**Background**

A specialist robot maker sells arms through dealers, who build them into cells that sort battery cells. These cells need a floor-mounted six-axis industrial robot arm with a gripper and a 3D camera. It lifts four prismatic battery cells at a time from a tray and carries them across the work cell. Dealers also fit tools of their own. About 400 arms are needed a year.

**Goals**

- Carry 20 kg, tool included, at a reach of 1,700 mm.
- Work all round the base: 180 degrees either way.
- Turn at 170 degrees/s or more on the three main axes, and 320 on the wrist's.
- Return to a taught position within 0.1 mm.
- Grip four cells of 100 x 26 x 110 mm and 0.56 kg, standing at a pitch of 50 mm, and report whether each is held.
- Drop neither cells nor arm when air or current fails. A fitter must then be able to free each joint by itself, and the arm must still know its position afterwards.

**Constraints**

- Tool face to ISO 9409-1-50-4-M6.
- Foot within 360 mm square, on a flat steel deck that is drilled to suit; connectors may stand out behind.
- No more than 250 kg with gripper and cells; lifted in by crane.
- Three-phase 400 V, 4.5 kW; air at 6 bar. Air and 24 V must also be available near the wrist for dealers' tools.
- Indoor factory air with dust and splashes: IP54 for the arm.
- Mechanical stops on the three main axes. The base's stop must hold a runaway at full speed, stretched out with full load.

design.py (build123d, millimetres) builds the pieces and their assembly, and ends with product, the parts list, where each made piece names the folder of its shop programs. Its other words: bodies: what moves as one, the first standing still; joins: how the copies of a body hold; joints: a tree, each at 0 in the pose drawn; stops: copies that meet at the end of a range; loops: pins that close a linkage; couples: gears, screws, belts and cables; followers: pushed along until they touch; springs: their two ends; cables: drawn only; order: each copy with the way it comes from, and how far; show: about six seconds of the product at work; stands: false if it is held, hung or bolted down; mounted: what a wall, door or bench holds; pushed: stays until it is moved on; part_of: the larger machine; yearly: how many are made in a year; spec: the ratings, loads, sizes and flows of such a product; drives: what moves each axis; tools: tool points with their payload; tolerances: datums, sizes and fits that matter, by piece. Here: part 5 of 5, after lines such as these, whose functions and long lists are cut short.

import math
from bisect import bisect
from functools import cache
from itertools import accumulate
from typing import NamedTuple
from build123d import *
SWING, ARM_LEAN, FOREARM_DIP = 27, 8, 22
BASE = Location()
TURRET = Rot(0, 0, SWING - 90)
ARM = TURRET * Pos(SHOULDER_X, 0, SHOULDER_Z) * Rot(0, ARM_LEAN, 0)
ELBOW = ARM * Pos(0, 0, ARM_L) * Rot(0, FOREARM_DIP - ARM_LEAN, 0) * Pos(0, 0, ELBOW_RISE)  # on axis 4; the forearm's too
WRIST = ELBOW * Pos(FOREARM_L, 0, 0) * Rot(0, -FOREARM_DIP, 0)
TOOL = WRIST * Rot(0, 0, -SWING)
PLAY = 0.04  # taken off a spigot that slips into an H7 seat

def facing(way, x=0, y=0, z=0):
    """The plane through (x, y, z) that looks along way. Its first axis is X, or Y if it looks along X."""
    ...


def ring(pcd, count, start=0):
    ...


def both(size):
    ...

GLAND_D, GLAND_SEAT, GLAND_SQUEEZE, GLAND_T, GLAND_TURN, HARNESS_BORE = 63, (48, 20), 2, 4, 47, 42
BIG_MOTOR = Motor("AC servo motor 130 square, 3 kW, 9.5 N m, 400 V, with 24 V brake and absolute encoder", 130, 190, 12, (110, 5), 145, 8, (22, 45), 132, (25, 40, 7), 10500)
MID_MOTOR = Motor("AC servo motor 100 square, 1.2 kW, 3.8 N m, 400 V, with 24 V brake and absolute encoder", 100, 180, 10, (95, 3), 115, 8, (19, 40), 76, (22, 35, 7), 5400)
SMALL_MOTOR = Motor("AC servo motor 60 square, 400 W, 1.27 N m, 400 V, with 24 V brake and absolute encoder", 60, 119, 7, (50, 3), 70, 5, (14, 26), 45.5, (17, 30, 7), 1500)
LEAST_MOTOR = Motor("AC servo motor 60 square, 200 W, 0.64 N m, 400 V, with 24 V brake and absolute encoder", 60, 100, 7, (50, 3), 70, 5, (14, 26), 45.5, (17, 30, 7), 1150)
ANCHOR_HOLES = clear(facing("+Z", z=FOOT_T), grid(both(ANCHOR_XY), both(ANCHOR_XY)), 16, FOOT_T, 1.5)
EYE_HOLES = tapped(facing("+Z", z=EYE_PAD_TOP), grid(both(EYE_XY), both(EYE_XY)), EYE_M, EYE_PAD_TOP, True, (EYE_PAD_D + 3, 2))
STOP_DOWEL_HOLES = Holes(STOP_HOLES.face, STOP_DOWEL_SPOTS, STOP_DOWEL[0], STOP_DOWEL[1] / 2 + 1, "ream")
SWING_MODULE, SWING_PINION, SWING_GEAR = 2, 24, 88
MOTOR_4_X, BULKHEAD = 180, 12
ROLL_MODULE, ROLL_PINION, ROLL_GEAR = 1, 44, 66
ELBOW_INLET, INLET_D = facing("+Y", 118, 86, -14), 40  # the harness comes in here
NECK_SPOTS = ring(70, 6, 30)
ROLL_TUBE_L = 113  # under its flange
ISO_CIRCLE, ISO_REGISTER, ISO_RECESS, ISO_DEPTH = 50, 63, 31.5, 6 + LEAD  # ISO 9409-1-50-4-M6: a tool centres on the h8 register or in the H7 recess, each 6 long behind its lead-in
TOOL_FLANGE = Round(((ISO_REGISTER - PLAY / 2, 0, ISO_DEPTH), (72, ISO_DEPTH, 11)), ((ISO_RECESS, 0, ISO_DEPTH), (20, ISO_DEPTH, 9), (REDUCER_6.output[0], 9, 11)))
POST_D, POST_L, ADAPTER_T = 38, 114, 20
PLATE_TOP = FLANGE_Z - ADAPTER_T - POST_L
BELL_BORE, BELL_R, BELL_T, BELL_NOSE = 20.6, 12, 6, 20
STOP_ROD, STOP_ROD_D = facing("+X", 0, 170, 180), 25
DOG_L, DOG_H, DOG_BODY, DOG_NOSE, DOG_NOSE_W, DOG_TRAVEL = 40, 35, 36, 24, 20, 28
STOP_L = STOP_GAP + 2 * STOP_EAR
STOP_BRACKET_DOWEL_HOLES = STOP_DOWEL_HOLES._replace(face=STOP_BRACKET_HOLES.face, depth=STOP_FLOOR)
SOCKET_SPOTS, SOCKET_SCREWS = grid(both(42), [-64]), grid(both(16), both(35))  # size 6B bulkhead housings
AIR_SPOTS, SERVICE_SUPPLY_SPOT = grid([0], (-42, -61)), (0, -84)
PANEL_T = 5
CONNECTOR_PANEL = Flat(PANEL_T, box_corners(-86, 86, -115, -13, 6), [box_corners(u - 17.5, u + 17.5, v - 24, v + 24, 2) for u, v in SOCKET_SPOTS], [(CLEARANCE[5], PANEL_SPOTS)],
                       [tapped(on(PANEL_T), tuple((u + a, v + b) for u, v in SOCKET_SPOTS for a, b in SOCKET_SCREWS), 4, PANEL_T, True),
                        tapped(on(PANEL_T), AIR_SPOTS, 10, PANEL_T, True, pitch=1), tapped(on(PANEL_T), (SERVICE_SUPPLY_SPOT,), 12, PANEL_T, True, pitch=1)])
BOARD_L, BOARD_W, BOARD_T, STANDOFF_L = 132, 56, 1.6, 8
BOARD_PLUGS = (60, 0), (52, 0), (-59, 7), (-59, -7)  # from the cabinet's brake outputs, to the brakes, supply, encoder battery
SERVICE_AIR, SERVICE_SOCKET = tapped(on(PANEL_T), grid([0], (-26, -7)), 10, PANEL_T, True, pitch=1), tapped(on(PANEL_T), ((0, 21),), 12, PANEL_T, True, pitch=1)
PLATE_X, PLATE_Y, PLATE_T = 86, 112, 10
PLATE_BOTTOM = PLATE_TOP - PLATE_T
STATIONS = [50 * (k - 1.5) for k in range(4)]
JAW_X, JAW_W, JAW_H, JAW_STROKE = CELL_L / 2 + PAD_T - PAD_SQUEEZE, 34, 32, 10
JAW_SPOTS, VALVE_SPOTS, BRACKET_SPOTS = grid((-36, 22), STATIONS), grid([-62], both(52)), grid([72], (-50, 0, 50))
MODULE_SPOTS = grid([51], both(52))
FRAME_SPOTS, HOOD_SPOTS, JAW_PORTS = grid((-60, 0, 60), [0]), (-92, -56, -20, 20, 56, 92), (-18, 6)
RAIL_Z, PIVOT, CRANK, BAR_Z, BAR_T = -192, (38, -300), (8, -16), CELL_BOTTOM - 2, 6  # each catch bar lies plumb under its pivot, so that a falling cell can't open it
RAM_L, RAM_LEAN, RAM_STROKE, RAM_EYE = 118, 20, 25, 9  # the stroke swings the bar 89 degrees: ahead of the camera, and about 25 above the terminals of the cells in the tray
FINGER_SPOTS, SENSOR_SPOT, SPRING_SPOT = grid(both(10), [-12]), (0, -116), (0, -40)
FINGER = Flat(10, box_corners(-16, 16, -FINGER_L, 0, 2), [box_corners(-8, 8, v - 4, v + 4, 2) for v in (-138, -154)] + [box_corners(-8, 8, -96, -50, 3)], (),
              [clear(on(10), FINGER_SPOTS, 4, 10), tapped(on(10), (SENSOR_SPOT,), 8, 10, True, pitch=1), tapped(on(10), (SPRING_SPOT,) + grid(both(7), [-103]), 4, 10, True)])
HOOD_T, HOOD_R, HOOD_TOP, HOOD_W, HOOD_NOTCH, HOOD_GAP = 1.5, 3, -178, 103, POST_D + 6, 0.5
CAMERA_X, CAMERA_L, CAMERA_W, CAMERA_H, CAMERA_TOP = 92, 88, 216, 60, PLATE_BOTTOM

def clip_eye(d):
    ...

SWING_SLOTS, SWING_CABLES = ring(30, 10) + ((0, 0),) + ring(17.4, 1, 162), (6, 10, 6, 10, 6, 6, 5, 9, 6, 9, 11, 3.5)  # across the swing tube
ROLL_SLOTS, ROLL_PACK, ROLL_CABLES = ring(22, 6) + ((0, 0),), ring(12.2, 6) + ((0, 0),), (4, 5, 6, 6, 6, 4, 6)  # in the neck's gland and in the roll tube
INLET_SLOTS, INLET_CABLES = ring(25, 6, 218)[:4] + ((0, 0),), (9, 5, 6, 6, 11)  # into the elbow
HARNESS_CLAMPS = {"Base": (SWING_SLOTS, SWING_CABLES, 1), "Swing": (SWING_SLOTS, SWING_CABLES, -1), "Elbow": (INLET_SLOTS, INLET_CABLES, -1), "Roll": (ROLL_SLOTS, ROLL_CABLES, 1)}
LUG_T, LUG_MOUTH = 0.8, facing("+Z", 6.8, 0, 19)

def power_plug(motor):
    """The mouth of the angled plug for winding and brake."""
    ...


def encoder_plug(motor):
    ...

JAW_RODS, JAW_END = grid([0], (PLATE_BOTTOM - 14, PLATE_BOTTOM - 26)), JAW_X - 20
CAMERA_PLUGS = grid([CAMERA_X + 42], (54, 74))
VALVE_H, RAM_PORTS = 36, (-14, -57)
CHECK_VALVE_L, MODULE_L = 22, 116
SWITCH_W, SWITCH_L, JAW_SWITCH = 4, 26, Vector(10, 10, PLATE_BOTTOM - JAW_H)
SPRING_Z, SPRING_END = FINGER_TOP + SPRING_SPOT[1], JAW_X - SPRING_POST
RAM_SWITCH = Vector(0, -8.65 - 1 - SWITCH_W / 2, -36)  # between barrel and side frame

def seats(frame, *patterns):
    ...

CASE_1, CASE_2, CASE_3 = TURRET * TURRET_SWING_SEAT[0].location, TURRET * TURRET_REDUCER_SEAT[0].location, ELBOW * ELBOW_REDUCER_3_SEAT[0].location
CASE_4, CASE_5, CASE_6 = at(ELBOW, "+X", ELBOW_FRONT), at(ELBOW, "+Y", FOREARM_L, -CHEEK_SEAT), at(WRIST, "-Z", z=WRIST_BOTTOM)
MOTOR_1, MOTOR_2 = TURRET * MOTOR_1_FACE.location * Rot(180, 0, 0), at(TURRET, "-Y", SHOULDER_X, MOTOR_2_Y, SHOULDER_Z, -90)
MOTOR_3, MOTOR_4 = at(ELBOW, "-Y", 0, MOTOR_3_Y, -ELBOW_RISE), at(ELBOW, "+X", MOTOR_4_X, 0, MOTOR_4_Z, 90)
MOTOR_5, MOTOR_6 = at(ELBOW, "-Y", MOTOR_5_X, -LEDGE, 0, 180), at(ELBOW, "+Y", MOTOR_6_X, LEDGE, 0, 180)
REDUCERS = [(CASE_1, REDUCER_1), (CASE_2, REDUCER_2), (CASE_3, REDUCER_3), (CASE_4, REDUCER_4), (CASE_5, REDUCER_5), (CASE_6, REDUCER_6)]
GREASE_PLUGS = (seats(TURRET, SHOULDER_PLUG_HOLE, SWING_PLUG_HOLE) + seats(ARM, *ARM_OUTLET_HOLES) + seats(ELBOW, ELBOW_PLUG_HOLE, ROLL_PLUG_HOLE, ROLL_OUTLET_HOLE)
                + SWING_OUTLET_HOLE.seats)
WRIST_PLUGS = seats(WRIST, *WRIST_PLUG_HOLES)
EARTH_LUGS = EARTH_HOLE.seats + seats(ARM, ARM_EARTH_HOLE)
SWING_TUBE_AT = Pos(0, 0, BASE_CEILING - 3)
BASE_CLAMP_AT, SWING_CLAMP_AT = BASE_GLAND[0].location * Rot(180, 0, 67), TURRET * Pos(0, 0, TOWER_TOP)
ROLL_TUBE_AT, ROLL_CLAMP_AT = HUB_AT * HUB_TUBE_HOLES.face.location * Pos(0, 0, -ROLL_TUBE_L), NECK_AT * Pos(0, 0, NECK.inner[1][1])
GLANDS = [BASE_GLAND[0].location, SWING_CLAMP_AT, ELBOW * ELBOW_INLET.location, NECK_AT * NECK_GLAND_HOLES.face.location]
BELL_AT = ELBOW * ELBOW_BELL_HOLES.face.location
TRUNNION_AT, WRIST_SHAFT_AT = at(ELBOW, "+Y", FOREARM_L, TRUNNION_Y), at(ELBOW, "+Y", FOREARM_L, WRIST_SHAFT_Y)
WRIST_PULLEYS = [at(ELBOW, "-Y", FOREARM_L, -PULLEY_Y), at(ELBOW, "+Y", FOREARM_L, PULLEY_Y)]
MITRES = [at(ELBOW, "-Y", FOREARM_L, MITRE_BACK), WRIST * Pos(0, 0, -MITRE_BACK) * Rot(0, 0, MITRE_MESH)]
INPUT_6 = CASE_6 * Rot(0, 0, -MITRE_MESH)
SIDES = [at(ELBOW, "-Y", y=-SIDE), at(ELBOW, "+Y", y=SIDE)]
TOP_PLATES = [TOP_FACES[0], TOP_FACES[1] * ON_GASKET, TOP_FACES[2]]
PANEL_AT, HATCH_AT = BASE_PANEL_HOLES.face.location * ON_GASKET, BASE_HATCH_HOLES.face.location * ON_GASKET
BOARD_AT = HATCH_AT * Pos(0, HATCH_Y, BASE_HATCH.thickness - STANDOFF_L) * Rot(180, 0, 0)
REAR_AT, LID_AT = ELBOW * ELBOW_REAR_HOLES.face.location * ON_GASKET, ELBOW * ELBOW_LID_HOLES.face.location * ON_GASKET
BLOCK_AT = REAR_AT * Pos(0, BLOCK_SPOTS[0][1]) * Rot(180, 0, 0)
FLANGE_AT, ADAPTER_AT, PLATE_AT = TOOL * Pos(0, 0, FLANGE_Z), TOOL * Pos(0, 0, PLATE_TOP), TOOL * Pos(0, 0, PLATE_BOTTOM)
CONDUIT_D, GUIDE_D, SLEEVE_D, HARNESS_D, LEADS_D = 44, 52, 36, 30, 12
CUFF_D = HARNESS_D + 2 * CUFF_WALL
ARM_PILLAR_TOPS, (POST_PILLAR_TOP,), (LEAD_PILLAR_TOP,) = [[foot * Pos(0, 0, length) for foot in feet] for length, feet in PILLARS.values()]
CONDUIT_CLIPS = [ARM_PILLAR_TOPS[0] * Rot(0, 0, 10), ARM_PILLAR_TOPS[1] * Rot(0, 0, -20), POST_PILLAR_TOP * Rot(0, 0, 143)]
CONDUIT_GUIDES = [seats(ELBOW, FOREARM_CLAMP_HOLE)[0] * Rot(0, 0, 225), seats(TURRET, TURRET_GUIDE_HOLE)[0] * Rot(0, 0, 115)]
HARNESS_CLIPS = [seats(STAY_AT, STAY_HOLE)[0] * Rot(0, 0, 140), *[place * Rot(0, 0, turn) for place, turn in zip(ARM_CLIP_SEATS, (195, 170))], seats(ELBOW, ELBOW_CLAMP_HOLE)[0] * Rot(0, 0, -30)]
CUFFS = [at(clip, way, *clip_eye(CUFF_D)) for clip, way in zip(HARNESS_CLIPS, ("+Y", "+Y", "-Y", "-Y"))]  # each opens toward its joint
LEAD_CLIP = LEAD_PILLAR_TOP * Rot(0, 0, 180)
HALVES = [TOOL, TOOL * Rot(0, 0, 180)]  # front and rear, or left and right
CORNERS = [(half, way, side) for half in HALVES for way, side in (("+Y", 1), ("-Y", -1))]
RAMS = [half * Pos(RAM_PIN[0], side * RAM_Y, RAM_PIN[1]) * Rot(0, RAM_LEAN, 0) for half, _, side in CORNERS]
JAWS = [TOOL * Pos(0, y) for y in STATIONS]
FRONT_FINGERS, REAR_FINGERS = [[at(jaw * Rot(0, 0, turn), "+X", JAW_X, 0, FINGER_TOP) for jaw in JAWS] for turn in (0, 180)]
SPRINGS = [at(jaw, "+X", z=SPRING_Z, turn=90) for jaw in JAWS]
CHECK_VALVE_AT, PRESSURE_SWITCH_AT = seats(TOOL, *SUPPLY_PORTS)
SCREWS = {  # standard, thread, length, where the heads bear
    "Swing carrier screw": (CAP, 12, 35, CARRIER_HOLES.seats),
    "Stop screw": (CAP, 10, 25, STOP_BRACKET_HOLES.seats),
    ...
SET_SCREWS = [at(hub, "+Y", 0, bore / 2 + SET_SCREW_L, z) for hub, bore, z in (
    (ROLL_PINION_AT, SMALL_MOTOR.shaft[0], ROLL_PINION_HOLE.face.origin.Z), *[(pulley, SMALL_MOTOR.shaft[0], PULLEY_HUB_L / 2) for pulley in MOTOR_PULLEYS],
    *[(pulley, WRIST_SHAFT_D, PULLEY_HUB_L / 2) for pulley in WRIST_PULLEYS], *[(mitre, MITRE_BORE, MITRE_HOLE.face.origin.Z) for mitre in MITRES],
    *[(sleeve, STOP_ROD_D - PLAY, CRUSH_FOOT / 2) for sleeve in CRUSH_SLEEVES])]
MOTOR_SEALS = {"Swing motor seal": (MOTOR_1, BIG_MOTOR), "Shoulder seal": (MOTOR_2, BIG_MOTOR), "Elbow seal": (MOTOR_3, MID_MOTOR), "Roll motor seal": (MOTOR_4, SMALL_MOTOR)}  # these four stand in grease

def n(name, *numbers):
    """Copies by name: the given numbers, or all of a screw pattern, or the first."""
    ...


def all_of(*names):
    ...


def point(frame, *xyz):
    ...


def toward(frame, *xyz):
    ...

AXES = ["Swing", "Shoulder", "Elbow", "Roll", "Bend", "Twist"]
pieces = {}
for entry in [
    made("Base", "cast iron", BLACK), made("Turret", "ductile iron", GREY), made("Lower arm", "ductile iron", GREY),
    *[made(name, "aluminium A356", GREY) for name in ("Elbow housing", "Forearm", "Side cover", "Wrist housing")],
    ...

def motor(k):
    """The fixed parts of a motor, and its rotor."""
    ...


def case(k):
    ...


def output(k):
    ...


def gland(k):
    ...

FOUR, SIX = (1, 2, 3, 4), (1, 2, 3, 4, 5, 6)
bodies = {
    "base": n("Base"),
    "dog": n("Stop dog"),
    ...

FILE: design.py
def hinge(name, parent, child, frame, axis=(0, 0, 1), limits=None, pose=0):
    """limits count from the robot's zero; pose is where the joint stands."""
    return {"name": name, "type": "hinge", "on": parent, "moves": child, "at": point(frame), "axis": toward(frame, *axis), **({"range": [v - pose for v in limits]} if limits else {})}


def slide(name, parent, child, frame, axis, stroke):
    return {"name": name, "type": "slide", "on": parent, "moves": child, "at": point(frame), "axis": toward(frame, *axis), "range": [0, stroke]}


ACROSS = (0, 1, 0)
# The ranges are the bare arm's; hard stops end axes 1 to 3 one or two degrees beyond them. With the gripper on, its conduit lets axes 1 to 3 run through
# their ranges, and the controller's limits for roll and twist are set to 90 and 150 degrees.
# The wrist takes 20 kg up to 50 N m and 2 kg m2 about axis 5; the gripper with its cells gives 29 N m and 1 kg m2.
joints = [
    hinge("swing", "base", "turret", CASE_1, (0, 0, -1), (-180, 180), SWING),
    hinge("shoulder", "turret", "arm", CASE_2, (0, 0, -1), (-105, 155), ARM_LEAN),
    hinge("elbow", "arm", "elbow", CASE_3, (0, 0, -1), (-160, 86), FOREARM_DIP - ARM_LEAN),
    hinge("roll", "elbow", "forearm", CASE_4, limits=(-200, 200)),
    hinge("bend", "forearm", "wrist", WRIST, ACROSS, (-120, 120), 90 - FOREARM_DIP),
    hinge("twist", "wrist", "gripper", CASE_6, limits=(-455, 455), pose=SWING),
    {**slide("dog", "base", "dog", STOP_ROD.location, (0, 0, 1), DOG_TRAVEL), "range": [-DOG_TRAVEL, DOG_TRAVEL]},
    # The wrist shaft runs in the forearm's trunnion; its turn is counted from the wrist, on the same axis, so the twist motor is following the bend
    *[hinge(name, parent, name, frame) for name, parent, frame in (
        ("swing input", "turret", CASE_1), ("swing rotor", "turret", MOTOR_1), ("shoulder input", "turret", CASE_2), ("elbow input", "elbow", CASE_3), ("roll input", "elbow", CASE_4), ("roll rotor", "elbow", MOTOR_4),
        ("bend input", "forearm", WRIST_PULLEYS[0]), ("bend rotor", "forearm", MOTOR_5), ("twist input", "wrist", CASE_6), ("wrist shaft", "wrist", WRIST_PULLEYS[1]), ("twist rotor", "forearm", MOTOR_6))],
    # A jaw could close 5 further; the cell stops it with that stroke in hand
    *[slide(f"jaw {k}", "gripper", f"jaw {k}", jaw * Pos(JAW_END, 0, JAW_RODS[0][1]), (1, 0, 0), JAW_STROKE) for k, jaw in zip(FOUR, JAWS)],
    # Catches and barrels swing only as far as the rods' stroke takes them
    *[hinge(f"catch {k}", "gripper", f"catch {k}", half * Pos(PIVOT[0], 0, PIVOT[1]), ACROSS) for k, half in zip((1, 2), HALVES)],
    *[hinge(f"barrel {k}", "gripper", f"barrel {k}", ram, ACROSS) for k, ram in zip(FOUR, RAMS)],
    *[slide(f"rod {k}", f"barrel {k}", f"rod {k}", ram * Pos(0, 0, RAM_PORTS[1]), (0, 0, 1), RAM_STROKE) for k, ram in zip(FOUR, RAMS)],
]
couples = [
    *[{"follows": f"{axis.lower()} input", "drive": axis.lower(), "ratio": way * reducer.ratio, "between": all_of(f"{axis} reducer input", f"{axis} reducer {part}"), "unit": True}
      for axis, (_, reducer), way, part in zip(AXES, REDUCERS, (-1, 1, -1, -1, 1, -1), ("case", "output", "case", "output", "output", "output"))],
    {"follows": "swing rotor", "drive": "swing input", "ratio": -SWING_GEAR / SWING_PINION, "between": all_of("Swing pinion", "Centre gear")},
    {"follows": "roll rotor", "drive": "roll input", "ratio": -ROLL_GEAR / ROLL_PINION, "between": all_of("Roll pinion", "Roll gear")},
    {"follows": "bend rotor", "drive": "bend input", "between": ["Motor pulley-1", "Wrist pulley-1"], "belt": "Bend belt-1"},
    {"follows": "wrist shaft", "drive": "twist input", "ratio": -1, "between": n("Mitre gear", 1, 2)},
    {"follows": "twist rotor", "drive": "wrist shaft", "between": ["Motor pulley-2", "Wrist pulley-2"], "belt": "Twist belt-1"},
]
RATINGS = [(490, 1225, 197), (1100, 3000, 190), (412, 1029, 210), (66, 200, 410), (52, 107, 360), (31, 70, 360)]  # rated and peak N m, degrees a second
drives = [
    *[{"joint": axis.lower(), "by": [motor(k)[0][0], *motor(k)[1]], "rated": rated, "peak": peak, "speed": speed, "brake": True, **({"with": "bend"} if axis == "Twist" else {})}
      for k, (axis, (rated, peak, speed)) in enumerate(zip(AXES, RATINGS), 1)],
    *[{"joint": f"jaw {k}", "by": n("Jaw cylinder", k) + n("Jaw slide", k), "rated": 90, "peak": 100, "speed": 100} for k in FOUR],
    *[{"joint": f"rod {k}", "by": n("Catch cylinder", k) + n("Catch rod", k), "rated": 90, "peak": 100, "speed": 100} for k in FOUR],
]
# All screws are set with threadlocker, which also seals the threads that open into grease. The flanges of motors 1 to 4, the forearm on the neck and the wrist housing on unit 5 lie on liquid gasket
joins = [
    *[[copy, "Base hatch-1", "press"] for copy in n("Standoff", *SIX) + n("Button cap", *SIX)],
    *[[f"{name}-1", f"{housing}-1", "press"] for name, housing in (
        ("Swing seal", "Turret"), ("Roll seal", "Elbow housing"), ("Wrist seal", "Wrist housing"), ("Harness tower", "Turret"), ("Hood grommet", "Hood half"),
        ("Wrist bearing outer ring", "Wrist housing"), ("Shaft seal", "Trunnion"), ("Flange dowel", "Tool flange"), ("Post dowel", "Adapter"), ("Post diamond pin", "Gripper plate"))],
    # Each pin is pressed into its bare link, on an anvil, and slips into the reducer: no press bears on a main bearing
    *[[f"{axis} dowel-1", f"{link}-1", "press"] for axis, link in zip(AXES, ("Base", "Lower arm", "Lower arm", "Forearm hub", "Wrist housing", "Tool flange"))],
    *[[f"{name}-1", motor(k)[0][0], "press"] for k, name in enumerate(MOTOR_SEALS, 1)],
    *[[f"Harness clip-{k}", f"Harness cuff-{k}", "clamp"] for k in FOUR],
    *[[f"Catch switch-{k}", f"Catch cylinder-{k}", "clamp"] for k in FOUR],
    *[[f"{name} harness clamp-1", f"{housing}-1", "press"] for name, housing in zip(HARNESS_CLAMPS, ("Base", "Harness tower", "Elbow housing", "Neck"))],
    *[[f"{name}-{k}", f"{holder}-1", "press"] for k in (1, 2) for name, holder in (("Shaft bearing inner ring", "Wrist shaft"), ("Stop dowel", "Base"))],
    ["Neck dowel-1", "Forearm hub-1", "press"], ["Neck dowel-2", "Forearm-1", "press"],
    # A sealing plug goes in loose and is expanded by its ball
    *[[f"Sealing plug-{k}", "Turret-1" if k < 4 else "Elbow housing-1", "press"] for k in range(1, 8)],
    *[[f"Finger pad-{k}", f"Finger-{k}", "glue"] for k in range(1, 9)],
]


def put(copies, frame, travel, way=(0, 0, 1)):
    """Brings copies in from that way of the frame."""
    return {"put": copies, "from": toward(frame, *way), "travel": travel}


def lead_out(copies, frame, *moves):
    """Brings copies in by several straight moves, listed from their place outward."""
    return {"put": copies, "path": [point(Location((0, 0, 0), frame.orientation), *move) for move in moves]}


def drive_in(name, *numbers):
    _, m, length, places = SCREWS[name]
    return put(n(name, *numbers), places[numbers[0] - 1 if numbers else 0], length + m)


def group(name, first, *steps):
    return {"group": name, "steps": [{"put": first}, *steps]}


def reducer_unit(k):
    """The first steps of a reducer's group: the unit as sold, and its O-ring. The input gears of axes 2 and 3 come loose, and go on their motors."""
    axis = AXES[k - 1]
    frame, unit = REDUCERS[k - 1][0], case(k) + output(k) + n(f"{axis} reducer input") * (k not in (2, 3))
    return unit, put(n(f"{axis} O-ring"), frame, 60, (0, 0, 1 if axis == "Bend" else -1))


def sealed_motor(k):
    name, (frame, _) = list(MOTOR_SEALS.items())[k - 1]
    return sum(motor(k), []), put(n(name), frame, 60)


def close_gland(k, travel):
    return [put(copies, GLANDS[k - 1], travel) for copies in (n(f"{list(HARNESS_CLAMPS)[k - 1]} harness clamp"), gland(k)[:1], gland(k)[1:])]


def lined_clip(k):
    return group(f"clip {k}", n("Harness clip", k), put(n("Harness cuff", k), CUFFS[k - 1], 20)), put([f"@clip {k}"], HARNESS_CLIPS[k - 1], 10)


def lay_shim(k):
    return put(n("Mitre shim", k), MITRES[k - 1], 25)


def lay_key(copy, shaft):
    return put([copy], shaft, 10, (1, 0, 0))


def set_screw(k):
    return put(n("Set screw", k), SET_SCREWS[k - 1], 12)


BACK = (0, 0, -1)
order = [
    group("reducer 1", *reducer_unit(1), put(n("Centre gear"), BASE, 30), drive_in("Centre gear screw")),
    group("motor 1", *sealed_motor(1), put(n("Swing pinion"), MOTOR_1, 50), put(n("Pinion washer"), MOTOR_1, 10), drive_in("Pinion screw")),
    group("turret", n("Turret"), put(n("Sealing plug", 1, 2, 3), BASE, 300), put(n("Harness tower"), CASE_1, 170), *close_gland(2, 22), put(n("Swing seal"), CASE_1, 100), put(["@reducer 1"], CASE_1, 100), drive_in("Swing case screw"), put(["@motor 1"], BASE, 80), drive_in("Swing motor screw")),
    group("pedestal", n("Base"), put(n("Swing dowel") + n("Stop dowel", 1, 2), BASE, 40), put(n("Stop bracket"), BASE, 40), drive_in("Stop screw"), put(n("Stop dog") + n("Crush sleeve", 1, 2), BASE, 50),
          put(n("Stop rod"), STOP_ROD.location, STOP_L + 10), set_screw(8), set_screw(9),
          put(all_of("Swing face O-ring", "Port O-ring"), BASE, 30), put(["@turret"], BASE, 60), drive_in("Swing carrier screw"), put(n("Swing tube O-ring"), BASE, 150, BACK),
          put(n("Swing tube"), BASE, 300, BACK), drive_in("Swing tube screw"), *close_gland(1, 200),
          put(n("Earth lug"), BASE, 130), drive_in("Earth screw", 1)),
    {"put": ["@pedestal"]},
    # The eyes go in before the anchor screws, whose heads stand in the way of the turning rings.
    *[lead_out(n(name, k), BASE, (0, 0, 30), (u, v, 0)) for name in ("Eye shim", "Eye bolt") for k, (u, v) in enumerate(EYE_HOLES.spots, 1)],
    *[lead_out(n(name, k), BASE, (0, 0, 85), (u, v, 0)) for name in ("Anchor washer", "Anchor screw") for k, (u, v) in enumerate(ANCHOR_HOLES.spots, 1)],
    put(n("Buffer"), BASE, 20),
    *[group(f"motor {k}", *sealed_motor(k), put(n(f"{AXES[k - 1]} reducer input"), frame, 50), put(n("Draw screw", k - 1), frame, 100))
      for k, frame in ((2, MOTOR_2), (3, MOTOR_3))],
    group("reducer 2", *reducer_unit(2)), put(["@reducer 2"], CASE_2, 130), drive_in("Shoulder ring screw"),
    put(["@motor 2"], MOTOR_2, 140, BACK), drive_in("Shoulder motor screw"),
    *[put(n("Grease plug", k), GREASE_PLUGS[k - 1], 20) for k in (1, 2, 8)], drive_in("Blanking screw", 1), put(n("Conduit guide", 2), CONDUIT_GUIDES[1], 10), drive_in("Guide screw", 2),
    put(n("Harness stay"), BASE, 20), drive_in("Stay screw"), *lined_clip(1), drive_in("Harness clip screw"), put(n("Harness clip nut"), HARNESS_CLIPS[0], 10, BACK),
    group("arm", n("Lower arm"), put(all_of("Shoulder dowel", "Elbow dowel"), CASE_2, 20, BACK), put(n("Port O-ring", 2, 3), CASE_2, 10, BACK), put(n("Grease plug", 3, 4), CASE_2, 90)),
    put(["@arm"], CASE_2, 60), drive_in("Shoulder hub screw"), put(n("Earth lug", 2), CASE_2, 90), drive_in("Earth screw", 2),
    *lined_clip(2), *lined_clip(3), put(n("Arm pillar", 1, 2), CASE_2, 15), put(n("Conduit clip", 1, 2), CASE_2, 10), drive_in("Arm clip screw"),

    group("reducer 3", *reducer_unit(3)),
    group("reducer 4", *reducer_unit(4), put(n("Roll gear"), CASE_4, 20, BACK), drive_in("Roll gear screw")),
    group("motor 4", *sealed_motor(4), put(n("Roll pinion"), MOTOR_4, 30), set_screw(1)),
    group("rear cover", n("Rear cover"), put(n("Connector block"), BLOCK_AT, 20), drive_in("Block screw"),
          put(n("Lead pillar"), BLOCK_AT, 15), put(n("Harness clip nut", 2), REAR_AT, 10), put(n("Lead clip"), BLOCK_AT, 10), drive_in("Lead clip screw")),
    group("elbow", n("Elbow housing"), put(n("Sealing plug", 4, 5, 6, 7), MOTOR_4, 200, BACK), put(n("Bell mouth"), BELL_AT, 200), drive_in("Bell screw"), put(["@reducer 3"], CASE_3, 130), drive_in("Elbow ring screw"),
          put(["@motor 3"], MOTOR_3, 140, BACK), drive_in("Elbow motor screw"),
          put(n("Roll seal"), CASE_4, 80), put(["@reducer 4"], CASE_4, 70), drive_in("Roll case screw"), lead_out(["@motor 4"], ELBOW, (-50, 0, 0), (0, 0, -20), (-180, 0, 0)), drive_in("Roll motor screw"),
          *close_gland(3, 25), put(n("Elbow buffer"), CASE_3, 30),
          *[put(n("Grease plug", k), GREASE_PLUGS[k - 1], 20) for k in (5, 6, 7)]),
    put(["@elbow"], CASE_3, 40, BACK), drive_in("Elbow hub screw"), *lined_clip(4), drive_in("Sleeve clip screw"),
    group("hub", n("Forearm hub"), put(n("Roll dowel"), CASE_4, 35, BACK), put(n("Neck dowel", 1), CASE_4, 10), put(n("Roll face O-ring"), CASE_4, 30, BACK), put(n("Roll tube O-ring"), CASE_4, 20),
          drive_in("Blanking screw", 2), drive_in("Blanking screw", 3)),
    put(["@hub"], CASE_4, 40), drive_in("Hub screw"), put(n("Roll tube"), CASE_4, 130), drive_in("Roll tube screw"),

    group("wrist", n("Wrist housing"), put(n("Bend dowel"), CASE_5, 15, BACK), put(all_of("Wrist bearing inner ring", "Wrist bearing outer ring"), WRIST, 30, ACROSS), put(n("Wrist seal"), WRIST, 20, ACROSS),
          *[put(n("Wrist plug", k), plug, 20) for k, plug in enumerate(WRIST_PLUGS, 1)]),
    group("reducer 5", *reducer_unit(5), lay_key("Pulley key-2", CASE_5), put(n("Wrist pulley", 1), WRIST_PULLEYS[0], 30), set_screw(4)),
    group("reducer 6", *reducer_unit(6), lay_shim(2), lay_key("Mitre key-2", INPUT_6), put(n("Mitre gear", 2), MITRES[1], 25), set_screw(7)),
    group("wrist shaft", n("Wrist shaft"), put(n("Shaft bearing inner ring", 1) + n("Shaft bearing outer ring", 1), TRUNNION_AT, 60), lay_shim(1), lay_key("Mitre key-1", WRIST_SHAFT_AT), put(n("Mitre gear", 1), MITRES[0], 25), set_screw(6)),

    group("trunnion", n("Trunnion"), put(n("Bend O-ring", 2), TRUNNION_AT, 40, BACK), put(n("Shaft seal"), TRUNNION_AT, 30), put(["@wrist shaft"], TRUNNION_AT, 70, BACK), put(n("Shaft bearing inner ring", 2) + n("Shaft bearing outer ring", 2), TRUNNION_AT, 40),
          put(n("Spacer ring"), TRUNNION_AT, 30), lay_key("Pulley key-1", WRIST_SHAFT_AT), put(n("Wrist pulley", 2), TRUNNION_AT, 30), set_screw(5)),
    *[group(f"motor {k}", sum(motor(k), []), put(n("Motor plate", k - 4), frame, 30), drive_in(f"{AXES[k - 1]} motor screw"), put(n("Motor pulley", k - 4), frame, 30), set_screw(k - 3))
      for k, frame in ((5, MOTOR_5), (6, MOTOR_6))],
    group("service plate", n("Service plate"), put(n("Air fitting", 3, 4), ELBOW, 15), put(n("Round socket", 2), ELBOW, 15)),
    group("neck", n("Neck"), *close_gland(4, 80)), put(["@neck"], CASE_4, 20), drive_in("Neck ring screw"),
    group("forearm", n("Forearm"), put(n("Neck dowel", 2), CASE_4, 10, BACK)), put(["@forearm"], CASE_4, 20),
    # The forearm is still empty: screws and driver go in by its side window, and have 320 of straight way in line with each thread.
    *[lead_out(n("Forearm screw", k), ELBOW, (150, 0, 0), (0, -y, -z), (0, 100, 0)) for k, (y, z) in enumerate(NECK_SPOTS, 1)],
    put(["@wrist"], ELBOW, 130, (1, 0, 0)), put(["@reducer 5"], CASE_5, 50, BACK), drive_in("Bend case screw"), drive_in("Wrist screw"),
    put(["@reducer 6"], CASE_6, 70), drive_in("Twist case screw"), put(["@trunnion"], TRUNNION_AT, 70), drive_in("Trunnion screw"),
    # Each belt is walked over the flanges with its motor slid forward, and is tensioned by sliding it back
    *[step for k, frame in ((5, MOTOR_5), (6, MOTOR_6)) for step in (put([f"@motor {k}"], frame, 140), put(n(f"{AXES[k - 1]} belt"), frame, 20), drive_in(f"{AXES[k - 1]} plate screw"))],
    *[step for k, side in ((1, "Right"), (2, "Left")) for step in (put(n("Cover gasket", k), SIDES[k - 1], 25), put(n("Side cover", k), SIDES[k - 1], 25), drive_in(f"{side} cover screw"), drive_in("Crown screw", *range(4 * k - 3, 4 * k + 1)))],
    put(n("Top pad", 1, 2), ELBOW, 10), put(n("Service gasket"), ELBOW, 10), put(["@service plate"], ELBOW, 20), drive_in("Top plate screw"), put(n("Conduit guide"), CONDUIT_GUIDES[0], 10), drive_in("Guide screw", 1),
    put(n("Rear gasket"), REAR_AT, 10), put(["@rear cover"], REAR_AT, 30), drive_in("Rear cover screw"), put(n("Lid gasket"), LID_AT, 10), put(n("Elbow lid"), LID_AT, 10), drive_in("Lid screw"),

    group("panel", n("Connector panel"), put(all_of("Signal socket", "Power socket"), PANEL_AT, 25), drive_in("Socket screw"), put(n("Air fitting", 1, 2), PANEL_AT, 15), put(n("Round socket", 1), PANEL_AT, 15)),
    put(n("Panel gasket"), PANEL_AT, 10), put(["@panel"], PANEL_AT, 30), drive_in("Panel screw"),
    group("hatch", n("Base hatch"), put(n("Standoff", *SIX), BASE, 15), put(n("Button cap", *SIX), BASE, 10), put(n("Brake board"), BOARD_AT, 15), drive_in("Board screw")),
    put(n("Hatch gasket"), BASE, 10), put(["@hatch"], BASE, 35), put(n("Button guard"), BASE, 10), drive_in("Hatch screw"),

    group("flange", n("Tool flange"), put(n("Twist dowel"), CASE_6, 15, BACK), put(n("Flange dowel"), CASE_6, 15)), put(["@flange"], CASE_6, 15), drive_in("Flange screw"),
    group("adapter", n("Adapter"), put(n("Post dowel"), CASE_6, 15)), put(["@adapter"], CASE_6, 15), drive_in("Adapter screw"),
    *[group(f"finger {k}", n("Finger", k), put(n("Finger pad", k) + n("Spring post", k), finger, 10, BACK), *[put(n("Part sensor", k), finger, 15)] * (k < 5)) for k, finger in enumerate(FRONT_FINGERS + REAR_FINGERS, 1)],
    *[group(f"jaw {k}", n("Jaw cylinder", k) + n("Jaw slide", k) + n("Jaw switch", k),
            *[step for j, finger, end in ((k, FRONT_FINGERS[0], "Front"), (k + 4, REAR_FINGERS[0], "Rear")) for step in (put([f"@finger {j}"], finger, 20), drive_in(f"{end} finger screw", 2 * k - 1, 2 * k))],
            put(n("Jaw spring", k), TOOL, 30, ACROSS)) for k in FOUR],
    group("valves", n("Valve island"), put(n("Check valve"), CHECK_VALVE_AT, 10), put(n("Pressure switch"), PRESSURE_SWITCH_AT, 10)),
    group("gripper", n("Gripper plate"), put(n("Post diamond pin"), TOOL, 15),
          *[put([f"@jaw {k}"], CASE_6, 15) for k in FOUR], drive_in("Jaw screw"), put(["@valves"], TOOL, 15), put(n("Input module"), TOOL, 15), drive_in("Valve screw")),
    put(["@gripper"], CASE_6, 20), drive_in("Post screw"),
    *[put(n("Hood half", k), half, 120, ACROSS) for k, half in enumerate(HALVES, 1)], drive_in("Hood screw", *range(1, 7)), drive_in("Hood screw", *range(7, 13)), put(n("Hood grommet"), TOOL, 10),
    put(n("Post pillar"), POST_PILLAR_TOP, 15), put(n("Conduit clip", 3), POST_PILLAR_TOP, 10), drive_in("Post clip screw"),
    group("camera", n("Camera") + n("Camera plug nut", 1, 2), put(n("Camera bracket"), TOOL, 15, (-1, 0, 0)), drive_in("Camera screw")), put(["@camera"], TOOL, 60, (1, 0, 0)), drive_in("Bracket screw"),
    *[step for k, half in enumerate(HALVES, 1) for step in (put(n("Side frame", k), half, 15, ACROSS), drive_in("Frame screw", *range(3 * k - 2, 3 * k + 1)), put(n("Top rail", k), half, 15))], drive_in("Rail screw"),
    put(n("Cell", *FOUR), CASE_6, 130),
    *[step for k, (half, _, side) in zip(FOUR, CORNERS) for step in [put(copies, half, 40, (0, side, 0)) for copies in (
        n("Swing arm", k), n("Pivot washer", k), n("Pivot screw", k), n("Cylinder spacer", k), n("Catch cylinder", k) + n("Catch rod", k) + n("Catch switch", k), n("Cylinder screw", k), n("Crank screw", k))]],
    put(n("Catch bar", 1, 2), CASE_6, 15), drive_in("Bar screw"),
]


# ---------------------------------------------------------------- cables
def via(body, frame, *stations):
    """Points (x, y, z) of a link; a fourth entry fixes the way that the cable runs there."""
    return [(body, Vector(point(frame, *station[:3])), Vector(toward(frame, *station[3])) if station[3:] else None) for station in stations]


def into(body, frame, plug):
    """A cable's end in the mouth of a plug."""
    return via(body, frame * plug.location, (0, 0, 0, BACK))


def steer(route):
    """Each free point takes the direction of a smooth spline through the route."""
    chords = [b[1] - a[1] for a, b in zip(route, route[1:])]
    ways = [way or chord.normalized() for (*_, way), chord in zip(route, chords + chords[-1:])]
    for k in 4 * [k for k in range(1, len(chords)) if not route[k][2]]:
        ways[k] = sum(((3 * chord.normalized() - way) / chord.length for chord, way in ((chords[k - 1], ways[k - 1]), (chords[k], ways[k + 1]))), Vector()).normalized()
    return [(body, spot, way) for (body, spot, _), way in zip(route, ways)]


def strand(route, offset):
    """The route of a cable that lies beside the middle of a bundle, without twist."""
    laid = []
    for body, spot, way in steer(route):
        if laid:
            offset -= (laid[-1][2] + way) * (offset.dot(way) / (1 + way.dot(laid[-1][2])))
        laid.append((body, spot + offset, way))
    return laid


def cable(d, *legs, finish="black rubber"):
    return {"d": d, "finish": finish, "through": [[body, [round(v, 2) for v in spot], [round(v, 4) for v in way]] for body, spot, way in steer(sum(legs, []))]}


def beside(frame, u, v, w):
    return Vector(point(frame, u, v, w)) - frame.position


PX, PY, MY, PZ, MZ = (1, 0, 0), (0, 1, 0), (0, -1, 0), (0, 0, 1), (0, 0, -1)
ARM_SLOTS = ring(20.4, 6) + ((0, 0),) + ring(24, 1, 210)  # across the harness
TIE_Z = 400  # where the conduit is tied on the lower arm


def through(body, clip, d, way):
    return via(body, clip, (*clip_eye(d), way))


# Axis 1 twists the harness between the glands in the base's wall and on the tower, over a loose turn in the cone: 180 degrees in 0.58 m.
SWING_RUN = (via("base", BASE_CLAMP_AT, (0, 0, -GLAND_T, PZ), (0, 0, 26, PZ)) + via("base", BASE, (16, 62, 59), (80, 15, 34), (72, -51, 22), (22, -69, 30), (-13, -42, 55), (0, 0, SWING_TUBE_AT.position.Z, PZ))
             + via("turret", SWING_CLAMP_AT, (0, 0, GLAND_T, PZ)))
# The sleeved harness dips under the sweep of the lower arm and goes up its outer face. With 0.62 m between the clips across the shoulder, and 0.64 across the elbow,
# it bends no tighter than 90 in either joint's whole range. Beyond the last clip its cables part, and lie still.
ARM_RUN = (through("turret", HARNESS_CLIPS[0], CUFF_D, PY) + via("turret", TURRET, (37, -208, 266), (146, -257, 316)) + via("arm", ARM, (70, -247, -34))
           + through("arm", HARNESS_CLIPS[1], CUFF_D, MY) + via("arm", ARM, (-30, -226, TIE_Z)) + through("arm", HARNESS_CLIPS[2], CUFF_D, MY))
SLEEVE_RUN = (via("arm", ARM, (8, -251, 621), (129, -293, 699), (212, -243, 732)) + via("elbow", ELBOW, (228, -125, -113), (166, -20, -149))
              + through("elbow", HARNESS_CLIPS[3], CUFF_D, PY))
INLET_RUN = via("elbow", ELBOW, (141, 154, -136), (128, 164, -62), *[(*ELBOW_INLET.offset(z).origin, MY) for z in (GLAND_T, -GLAND_SEAT[1])])
# The leads hang in loops in the elbow's web: once motor 4 is unplugged through the lid, the rear cover comes 150 off with its block.
# Axis 4 twists them over 0.5 m, from the clip on that cover to the gland in the neck; they pass the bell mouth in a braided sleeve.
ROLL_RUN = (via("elbow", ELBOW, (81, -4, -87, MZ), (113, -16, -127), (148, -26, -105), (129, -9, -20), (MOTOR_4_X - BELL_T - BELL_R, 0, 0, PX))
            + via("forearm", ROLL_TUBE_AT, (0, 0, ROLL_TUBE_L + 10, PZ)))
POWER, SIGNAL = [u for u, _ in SOCKET_SPOTS[::-1]]


def from_socket(u, v, depth=14):
    return via("base", PANEL_AT, (u, v, PANEL_T - depth, BACK))


def from_panel(u, v, slot, depth=14):
    """From the back of a socket in the connector panel up through the swing tube."""
    return from_socket(u, v, depth) + strand(SWING_RUN, beside(BASE_CLAMP_AT, *SWING_SLOTS[slot], 0))


def up_arm(slot, to_motor_3=False):
    """Along the harness; it spreads to its hole in the elbow's gland."""
    u, v = ARM_SLOTS[slot]
    route = strand(ARM_RUN + SLEEVE_RUN + INLET_RUN * (not to_motor_3), beside(HARNESS_CLIPS[0], u, 0, v))
    hole = min(INLET_SLOTS, key=lambda spot: (Vector(point(GLANDS[2], *spot, 0)) - route[-1][1]).length)
    return route if to_motor_3 else route[:-2] + via("elbow", GLANDS[2], (*hole, GLAND_T, MZ), (*hole, -GLAND_SEAT[1], MZ))


def block(k, w=0):
    return facing("+Z", 16 * (k - 2), w, 20)


def from_block(k, w=0):
    return via("elbow", BLOCK_AT * block(k, w).location, (0, 0, 0, PZ))


def along_roll(slot):
    """Laid from the neck backward, so that it meets its hole in the gland there."""
    backward = [(body, spot, -way) for body, spot, way in steer(ROLL_RUN)[::-1]]
    packed = [(body, spot, -way) for body, spot, way in strand(backward, beside(ROLL_CLAMP_AT, *ROLL_PACK[slot], 0))[::-1]]
    return packed + via("forearm", ROLL_CLAMP_AT, *[(*ROLL_SLOTS[slot], z, PZ) for z in (-GLAND_T, 40)])


def in_lead_clip(k):
    u, w = ring(LEADS_D - 5, 4, 45)[k]
    return via("elbow", LEAD_CLIP, (*(clip_eye(LEADS_D) + (u, 0, w)), PY))


def to_board(k):
    return into("base", BOARD_AT, facing("+Z", *BOARD_PLUGS[k], BOARD_T))


def to_module(u, side, z):
    """Into a plug in one end of the input module."""
    return via("gripper", TOOL, (MODULE_SPOTS[0][0] + u, side * MODULE_L / 2, PLATE_TOP + z, (0, -side, 0)))


def quadrant(frame):
    return [math.copysign(1, v) for v in tuple((TOOL.inverse() * frame).position)[:2]]


def tie(body, frame, d):
    """Round a bundle of that diameter, which runs along the frame's z."""
    return cable(3, *[via(body, frame * Rot(0, 0, angle), (d / 2 + 2, 0, 0, PY)) for angle in range(0, 361, 90)], finish="black plastic")


# The cabinet holds the six drives, the brake outputs, the encoder inputs, the fuses and the stop circuit. At its stop button the drives brake the arm
# and the brakes close; then two contactors open the drives' 400 V supply (stop category 1). Rails, from the cabinet to the base's sockets:
#   400 V three-phase from the drives, power socket (16 A a pin): motors 1 and 2 at 8 and 16 A peak on 1.5 mm2, motor 3 at 9 A on 1 mm2,
#       motors 4 to 6 at 4, 4 and 2 A on 0.5 mm2, in one cable as far as the elbow's connector block.
#   Earth, power socket: 2.5 mm2 each to the earth screws of base and lower arm, and a core in each motor's cable, which earths turret, elbow and forearm.
#   24 V, 3 A from the brake outputs, signal socket: through the brake board, which quenches each coil at 40 V, to a pair in each motor's cable;
#       these pairs leave their cables behind the power socket, as one lead.
#   24 V for the brake board, fused at 4 A, signal socket: live only in service mode, and fed by a 4 Ah battery when the mains are off; each button frees one axis.
#   5 V, 1.2 A and RS-485 from the encoder inputs, signal socket: a cable each to encoders 1 to 3, and one to the connector block for 4 to 6;
#       the brake board's 3.6 V cell keeps their count.
#   24 V, 2 A and two air lines at 6 bar, M12 socket and fittings: to the service plate on the forearm.
#   24 V, 2.5 A, Ethernet and air, in the outer conduit: camera (1.1 A), and input module (0.2 A), which feeds the valve island (0.3 A) and reads
#       the four part sensors, the pressure switch, and both points of each cylinder's switch: jaws open or on a cell, catches open or shut.
#       The arm goes down only with the catches open, and up only with the jaws on their cells; it stops when the pressure falls.
#       Four valves work a jaw each, and two work a catch's pair of cylinders; without current they all shut, and the check valve keeps the air in.
#       The leads are drawn from the conduit's end on
AIR, GREEN, EARTH, BRAID = "black plastic", "#2f7d4a plastic", "#a9c229 plastic", "#262723 fabric"
HARNESS_RUN = steer(ARM_RUN + SLEEVE_RUN + INLET_RUN)
CONDUIT_END = CONDUIT_CLIPS[2] * Pos(clip_eye(CONDUIT_D)) * Pos(0, -8, 0)
CONDUIT_TIE = ARM * Pos(10, -255, TIE_Z)
SLEEVE_TIE = [Plane(spot, z_dir=way).location for _, spot, way in HARNESS_RUN][len(ARM_RUN) + 2]
cables = [
    cable(10, from_panel(POWER - 8, -78, 3), via("turret", TURRET, (11, 50, 400), (75, 90, 346), (60, 137, 282)), into("turret", MOTOR_1, power_plug(BIG_MOTOR))),
    cable(6, from_panel(SIGNAL + 8, -78, 2), via("turret", TURRET, (15, 50, 385), (35, 130, 420), (5, 157, 442)), into("turret", MOTOR_1, encoder_plug(BIG_MOTOR))),
    cable(10, from_panel(POWER + 8, -78, 1), via("turret", TURRET, (26, 42, 381), (101, 87, 339)), into("turret", MOTOR_2, power_plug(BIG_MOTOR))),
    cable(6, from_panel(SIGNAL - 8, -78, 0), via("turret", TURRET, (27, 30, 367), (54, 79, 324), (98, 115, 288), (130, 171, 262), (129, 247, 296)), into("turret", MOTOR_2, encoder_plug(BIG_MOTOR))),
    cable(9, from_panel(POWER + 8, -52, 9), via("turret", TURRET, (-13, -41, 381)), up_arm(0, True), via("elbow", ELBOW, (124, 49, -159)), into("elbow", MOTOR_3, power_plug(MID_MOTOR))),
    cable(6, from_panel(SIGNAL - 8, -52, 8), via("turret", TURRET, (-15, -45, 372)), up_arm(1, True), via("elbow", ELBOW, (134, 150, -165)), into("elbow", MOTOR_3, encoder_plug(MID_MOTOR))),
    cable(11, from_panel(POWER - 8, -52, 10), via("turret", TURRET, (-15, -25, 376)), up_arm(6), via("elbow", ELBOW, (134, 24, -18), (164, -8, -91), (134, 4, -121), (97, 20, -109), (74, 21, -25)), into("elbow", BLOCK_AT, block(3, -8))),
    cable(9, from_panel(SIGNAL + 8, -52, 7), via("turret", TURRET, (-14, -34, 366)), up_arm(2), via("elbow", ELBOW, (147, 14, -19), (153, 13, -111), (114, 25, -114), (86, 31, -51)), into("elbow", BLOCK_AT, block(4, -8))),
    cable(6, from_block(3, 7), via("elbow", ELBOW, (100, 46, 13), (154, 47, 58), (168, 19, 96)), into("elbow", MOTOR_4, power_plug(SMALL_MOTOR))),
    cable(4, from_block(4, 7), via("elbow", ELBOW, (62, 42, 14), (42, 38, 80), (56, 12, 110)), into("elbow", MOTOR_4, encoder_plug(SMALL_MOTOR)), finish=GREEN),
    cable(6, from_block(0, -8), in_lead_clip(3), along_roll(3), via("forearm", ELBOW, (449, -37, 1)), into("forearm", MOTOR_5, power_plug(SMALL_MOTOR))),
    cable(4, from_block(2, -8), in_lead_clip(2), along_roll(0), via("forearm", ELBOW, (462, 26, 0), (478, 51, 0)), into("forearm", MOTOR_5, encoder_plug(SMALL_MOTOR)), finish=GREEN),
    cable(6, from_block(1, -8), in_lead_clip(1), along_roll(6), via("forearm", ELBOW, (519, 18, -44), (538, 33, -39), (567, 44, -18)), into("forearm", MOTOR_6, power_plug(LEAST_MOTOR))),
    cable(4, from_block(2, 7), in_lead_clip(0), along_roll(5), via("forearm", ELBOW, (495, -18, -40), (552, -26, -40), (569, -34, -15)), into("forearm", MOTOR_6, encoder_plug(LEAST_MOTOR)), finish=GREEN),
    *[cable(d, from_panel(*spot, slots[0], depth), via("turret", TURRET, over), up_arm(slots[1]), via("elbow", ELBOW, down), along_roll(slots[2]),
            via("forearm", ELBOW, (495, y, 39), (572, y, 34, PX)), via("forearm", place, (0, 0, -depth, PZ)), finish=finish)
      for d, spot, depth, slots, over, down, y, place, finish in zip(
          (6, 6, 5), (*AIR_SPOTS, SERVICE_SUPPLY_SPOT), (6, 6, 9), ((4, 5, 4), (5, 4, 2), (6, 3, 1)), ((-30, -28, 384), (-34, -34, 380), (-34, -40, 374)), ((96, 0, -32), (102, 4, -22), (104, 10, -36)), (-24, -7, 20),
          seats(TOP_PLATES[1], SERVICE_AIR, SERVICE_SOCKET), (AIR, AIR, "black rubber"))],
    cable(5, from_socket(SIGNAL + 10, -65), via("base", BASE, (-10, 232, 84), (50, 222, 88)), to_board(0)),
    cable(5, from_socket(POWER + 10, -65), via("base", BASE, (56, 235, 58), (54, 225, 80)), to_board(1)),
    cable(4, from_socket(SIGNAL - 10, -65), via("base", BASE, (-62, 230, 62), (-62, 222, 84)), to_board(2)),
    cable(3, from_socket(SIGNAL, -65), via("base", BASE, (-54, 230, 62), (-58, 225, 84)), to_board(3)),
    cable(3.5, from_socket(POWER + 12, -44), via("base", BASE, (60, 252, 48)), into("base", EARTH_LUGS[0], LUG_MOUTH), finish=EARTH),
    cable(3.5, from_panel(POWER, -44, 11), via("turret", TURRET, (-30, -32, 376)), up_arm(7, True)[:5], via("arm", ARM, (-50, -216, 205), (-67, -203, 172), (-48, -184, 60), (-30, -150, -24)), into("arm", EARTH_LUGS[1], LUG_MOUTH), finish=BRAID),
    cable(HARNESS_D, HARNESS_RUN[:len(ARM_RUN + SLEEVE_RUN)], finish=BRAID),
    cable(SLEEVE_D, HARNESS_RUN[len(ARM_RUN):len(ARM_RUN + SLEEVE_RUN) - 1], finish="#77746c fabric"),
    cable(BELL_BORE - 1, ROLL_RUN[-2:], finish=BRAID),
    # The conduit has 2.1 m from the deck to the lower arm: its rolling loop behind the base feeds the whole ranges of swing and shoulder.
    # It has 1.6 m more to the gripper's post
    cable(CONDUIT_D, via("base", BASE, (-262, 370, 0, (-0.1, 1, 0.35)), (-288, 708, 63), (-293, 830, 220), (-273, 756, 403), (-252, 516, 422), (-152, 298, 291)),
          through("turret", CONDUIT_GUIDES[1], GUIDE_D, MY), via("turret", TURRET, (-7, -210, 332)), via("arm", ARM, (32, -269, 39)), through("arm", CONDUIT_CLIPS[0], CONDUIT_D, PY),
          via("arm", CONDUIT_TIE, (0, 0, 0, PZ)), through("arm", CONDUIT_CLIPS[1], CONDUIT_D, PY), via("arm", ARM, (98, -295, 627), (195, -290, 683)), via("elbow", ELBOW, (291, -161, -107)),
          through("forearm", CONDUIT_GUIDES[0], GUIDE_D, PY), via("forearm", ELBOW, (462, 290, -278), (545, 289, -311), (631, 242, -280), (715, 107, -146)), via("gripper", CONDUIT_END, (0, 0, 0, MY)), finish=BRAID),
    tie("arm", CONDUIT_TIE, CONDUIT_D),
    tie("arm", SLEEVE_TIE, SLEEVE_D),
    tie("gripper", ADAPTER_AT * Pos(0, 0, POST_L - 17), POST_D),
    *[cable(5, via("gripper", CONDUIT_END, (-12, 0, 10 * k - 5, MY)), via("gripper", TOOL, (50, y + 4, -150), (114, y, -154), (x, y, CAMERA_TOP + 49, MZ))) for k, (x, y) in enumerate(CAMERA_PLUGS)],
    cable(6, via("gripper", CONDUIT_END, (-4, 0, 7, MY)), via("gripper", TOOL, (-5, 77, HOOD_TOP - 4), (5, 64, PLATE_TOP + 29), (MODULE_SPOTS[0][0] - 15, 40, PLATE_TOP + 17, PX))),
    cable(6, via("gripper", CONDUIT_END, (0, 0, 16, MY)), via("gripper", TOOL, (-3, 85, HOOD_TOP - 4), (-21, 106, PLATE_TOP + 17), (-58, 105, PLATE_TOP + 7)), via("gripper", CHECK_VALVE_AT, (0, 0, CHECK_VALVE_L, MZ))),
    cable(5, via("gripper", TOOL, (VALVE_SPOTS[0][0] + 20, -42, PLATE_TOP + 5, PX), (MODULE_SPOTS[0][0] - 15, -42, PLATE_TOP + 8, PX))),
    cable(3, via("gripper", PRESSURE_SWITCH_AT, (0, 0, SWITCH_L, PZ)), via("gripper", TOOL, (-20, -100, PLATE_TOP + 5), (30, -90, PLATE_TOP + 6)), to_module(-12, -1, 4)),
    *[cable(3, via("gripper", jaw, (*(JAW_SWITCH + (SWITCH_L / 2 - 2, 0, 0)), MZ)), via("gripper", TOOL, (31, 0.8 * y + side * 22, SPRING_Z - 22), (48, side * 107, -286), (50, side * 98, PLATE_BOTTOM, PZ)),
            to_module(4 * (k % 2) - 7, side, 4)) for k, jaw, y in zip(FOUR, JAWS, STATIONS) for side in [math.copysign(1, y)]],
    *[cable(3, via(f"barrel {number}", ram, (0, math.copysign(RAM_SWITCH.Y, -side), RAM_SWITCH.Z + SWITCH_L / 2, PZ)),
            via("gripper", TOOL, (sx * 73, sy * 124, -210), (sx * 45, sy * 118, -212), (34 + 10 * sx, sy * 90, -222)), to_module(8 + 2 * sx, sy, 9))
      for number, ram, (_, _, side) in zip(FOUR, RAMS, CORNERS) for sx, sy in [quadrant(ram)]],
    *[cable(4, via("gripper", TOOL, (VALVE_SPOTS[0][0] + 19, math.copysign(17, y) + 0.32 * y, PLATE_TOP + z, PX), (x, y, PLATE_BOTTOM, MZ))) for y in STATIONS for x, z in zip(JAW_PORTS, (21, 31))],
    *[cable(4, via("gripper", TOOL, (VALVE_SPOTS[0][0] + 8 * sx, sy * 44.5, PLATE_TOP + 29 - 7 * k, (0, sy, 0)), (sx * 13, sy * (PLATE_Y + 4), -215 - 9 * k, (0, sy, 0)), (sx * (33 - 11 * k), sy * (147 + 3 * k), -212 - 28 * k, (sx, 0, -1.2 * k))),
            via(f"barrel {number}", ram, (-18, 0, port, PX)))
      for number, ram in zip(FOUR, RAMS) for sx, sy in [quadrant(ram)] for k, port in enumerate(RAM_PORTS)],
    *[cable(3, via(f"jaw {k}", finger, (SENSOR_SPOT[0], SENSOR_SPOT[1] + 7, FINGER.thickness + 2, PY)),
            via("gripper", TOOL, (79, 0.6 * y + side * 30, -325), (64, side * 95, -280), (54, side * 97, PLATE_BOTTOM, PZ)), to_module(4 * (k % 2) + 1, side, 4))
      for k, finger, y in zip(FOUR, FRONT_FINGERS, STATIONS) for side in [math.copysign(1, y)]],
]

JAW_JOINTS, CATCH_JOINTS = [f"jaw {k}" for k in FOUR], ("rod 1", "rod 3")
OVER_TRAY = {"shoulder": 14, "elbow": 15, "bend": -29}
product = {
    "name": "Six-axis handling arm, 20 kg at 1,700 mm, with cell gripper and 3D camera",
    "yearly": 400,
    "pieces": pieces, "bodies": bodies, "joins": joins, "joints": joints, "couples": couples, "drives": drives, "cables": cables, "order": order,
    "loops": [{"between": [f"rod {k}", f"catch {(k + 1) // 2}"], "at": point(ram, 0, 0, -RAM_L), "axis": toward(ram, *ACROSS)} for k, ram in zip(FOUR, RAMS)],
    "stops": [{"joint": "dog", "at": travel, "between": ["Stop dog-1", f"Crush sleeve-{k}"]} for k, travel in enumerate(both(DOG_TRAVEL), 1)],
    "springs": [{"copy": f"Jaw spring-{k}", "from": ["gripper", point(place, 0, 0, -SPRING_END)], "to": [f"jaw {k}", point(place, 0, 0, SPRING_END)]} for k, place in zip(FOUR, SPRINGS)],
    "followers": [{"joint": "dog", "between": all_of("Stop dog", "Turret"), "pushed": True}],
    # Both of the stop's dowels take the blow, so both stay round, and their holes are held close
    "tolerances": {name: {"features": [{"at": point(place, 0, 0, -holes.depth / 2), "d": holes.d, "size": "H7", "position": 0.02} for place in holes.seats]}
                   for name, holes in (("Base", STOP_DOWEL_HOLES), ("Stop bracket", STOP_BRACKET_DOWEL_HOLES))}
                  | {"Tool flange": {"features": [{"at": [0, TOOL_FLANGE.outer[0][0] / 2, ISO_DEPTH / 2], "size": list(both(PLAY / 2))}]}},  # keeps the register within h8
    "tools": [{"on": "Tool flange-1", "at": point(FLANGE_AT), "payload_kg": 20}],
    "stands": False, "mounted": n("Base"), "part_of": "work cell that sorts battery cells",  # its deck has the threads for the anchor screws
    "show": [
        {"move": {"swing": -62, "shoulder": -10, "elbow": 4, "bend": 6, "twist": -62}, "seconds": 1.1},
        {"move": OVER_TRAY, "seconds": 0.8},
        {"move": dict.fromkeys(CATCH_JOINTS, RAM_STROKE), "seconds": 0.4},
        {"move": {"shoulder": 22, "elbow": 16, "bend": -38}, "seconds": 0.5},
        {"move": dict.fromkeys(JAW_JOINTS, JAW_STROKE), "seconds": 0.4},
        {"move": dict.fromkeys(JAW_JOINTS, 0), "seconds": 0.3},
        {"move": OVER_TRAY, "seconds": 0.5},
        {"move": dict.fromkeys(CATCH_JOINTS, 0), "seconds": 0.4},
        {"move": {"shoulder": -10, "elbow": 4, "bend": 6}, "seconds": 0.7},
        {"move": {"swing": 35, "shoulder": -15, "elbow": -20, "roll": -60, "bend": -30, "twist": 60}, "seconds": 1.4},
        {"move": {axis.lower(): 0 for axis in AXES}, "seconds": 1.2},
    ],
    "spec": {"grams": 200000, "ip": 54, "volts": 400, "watts": 4500,  # an estimate: 190 kg for the arm and 10 for gripper, camera and cells
             "flows": [{"of": "air", "bar": 6, "bore": 4, "in": point(seats(PANEL_AT, CONNECTOR_PANEL.drilled[1])[0], 0, 0, 9), "out": point(seats(TOP_PLATES[1], SERVICE_AIR)[0], 0, 0, 9)}],
             "mates": [["Tool flange-1", f"PCD {ISO_CIRCLE}"]]},
}
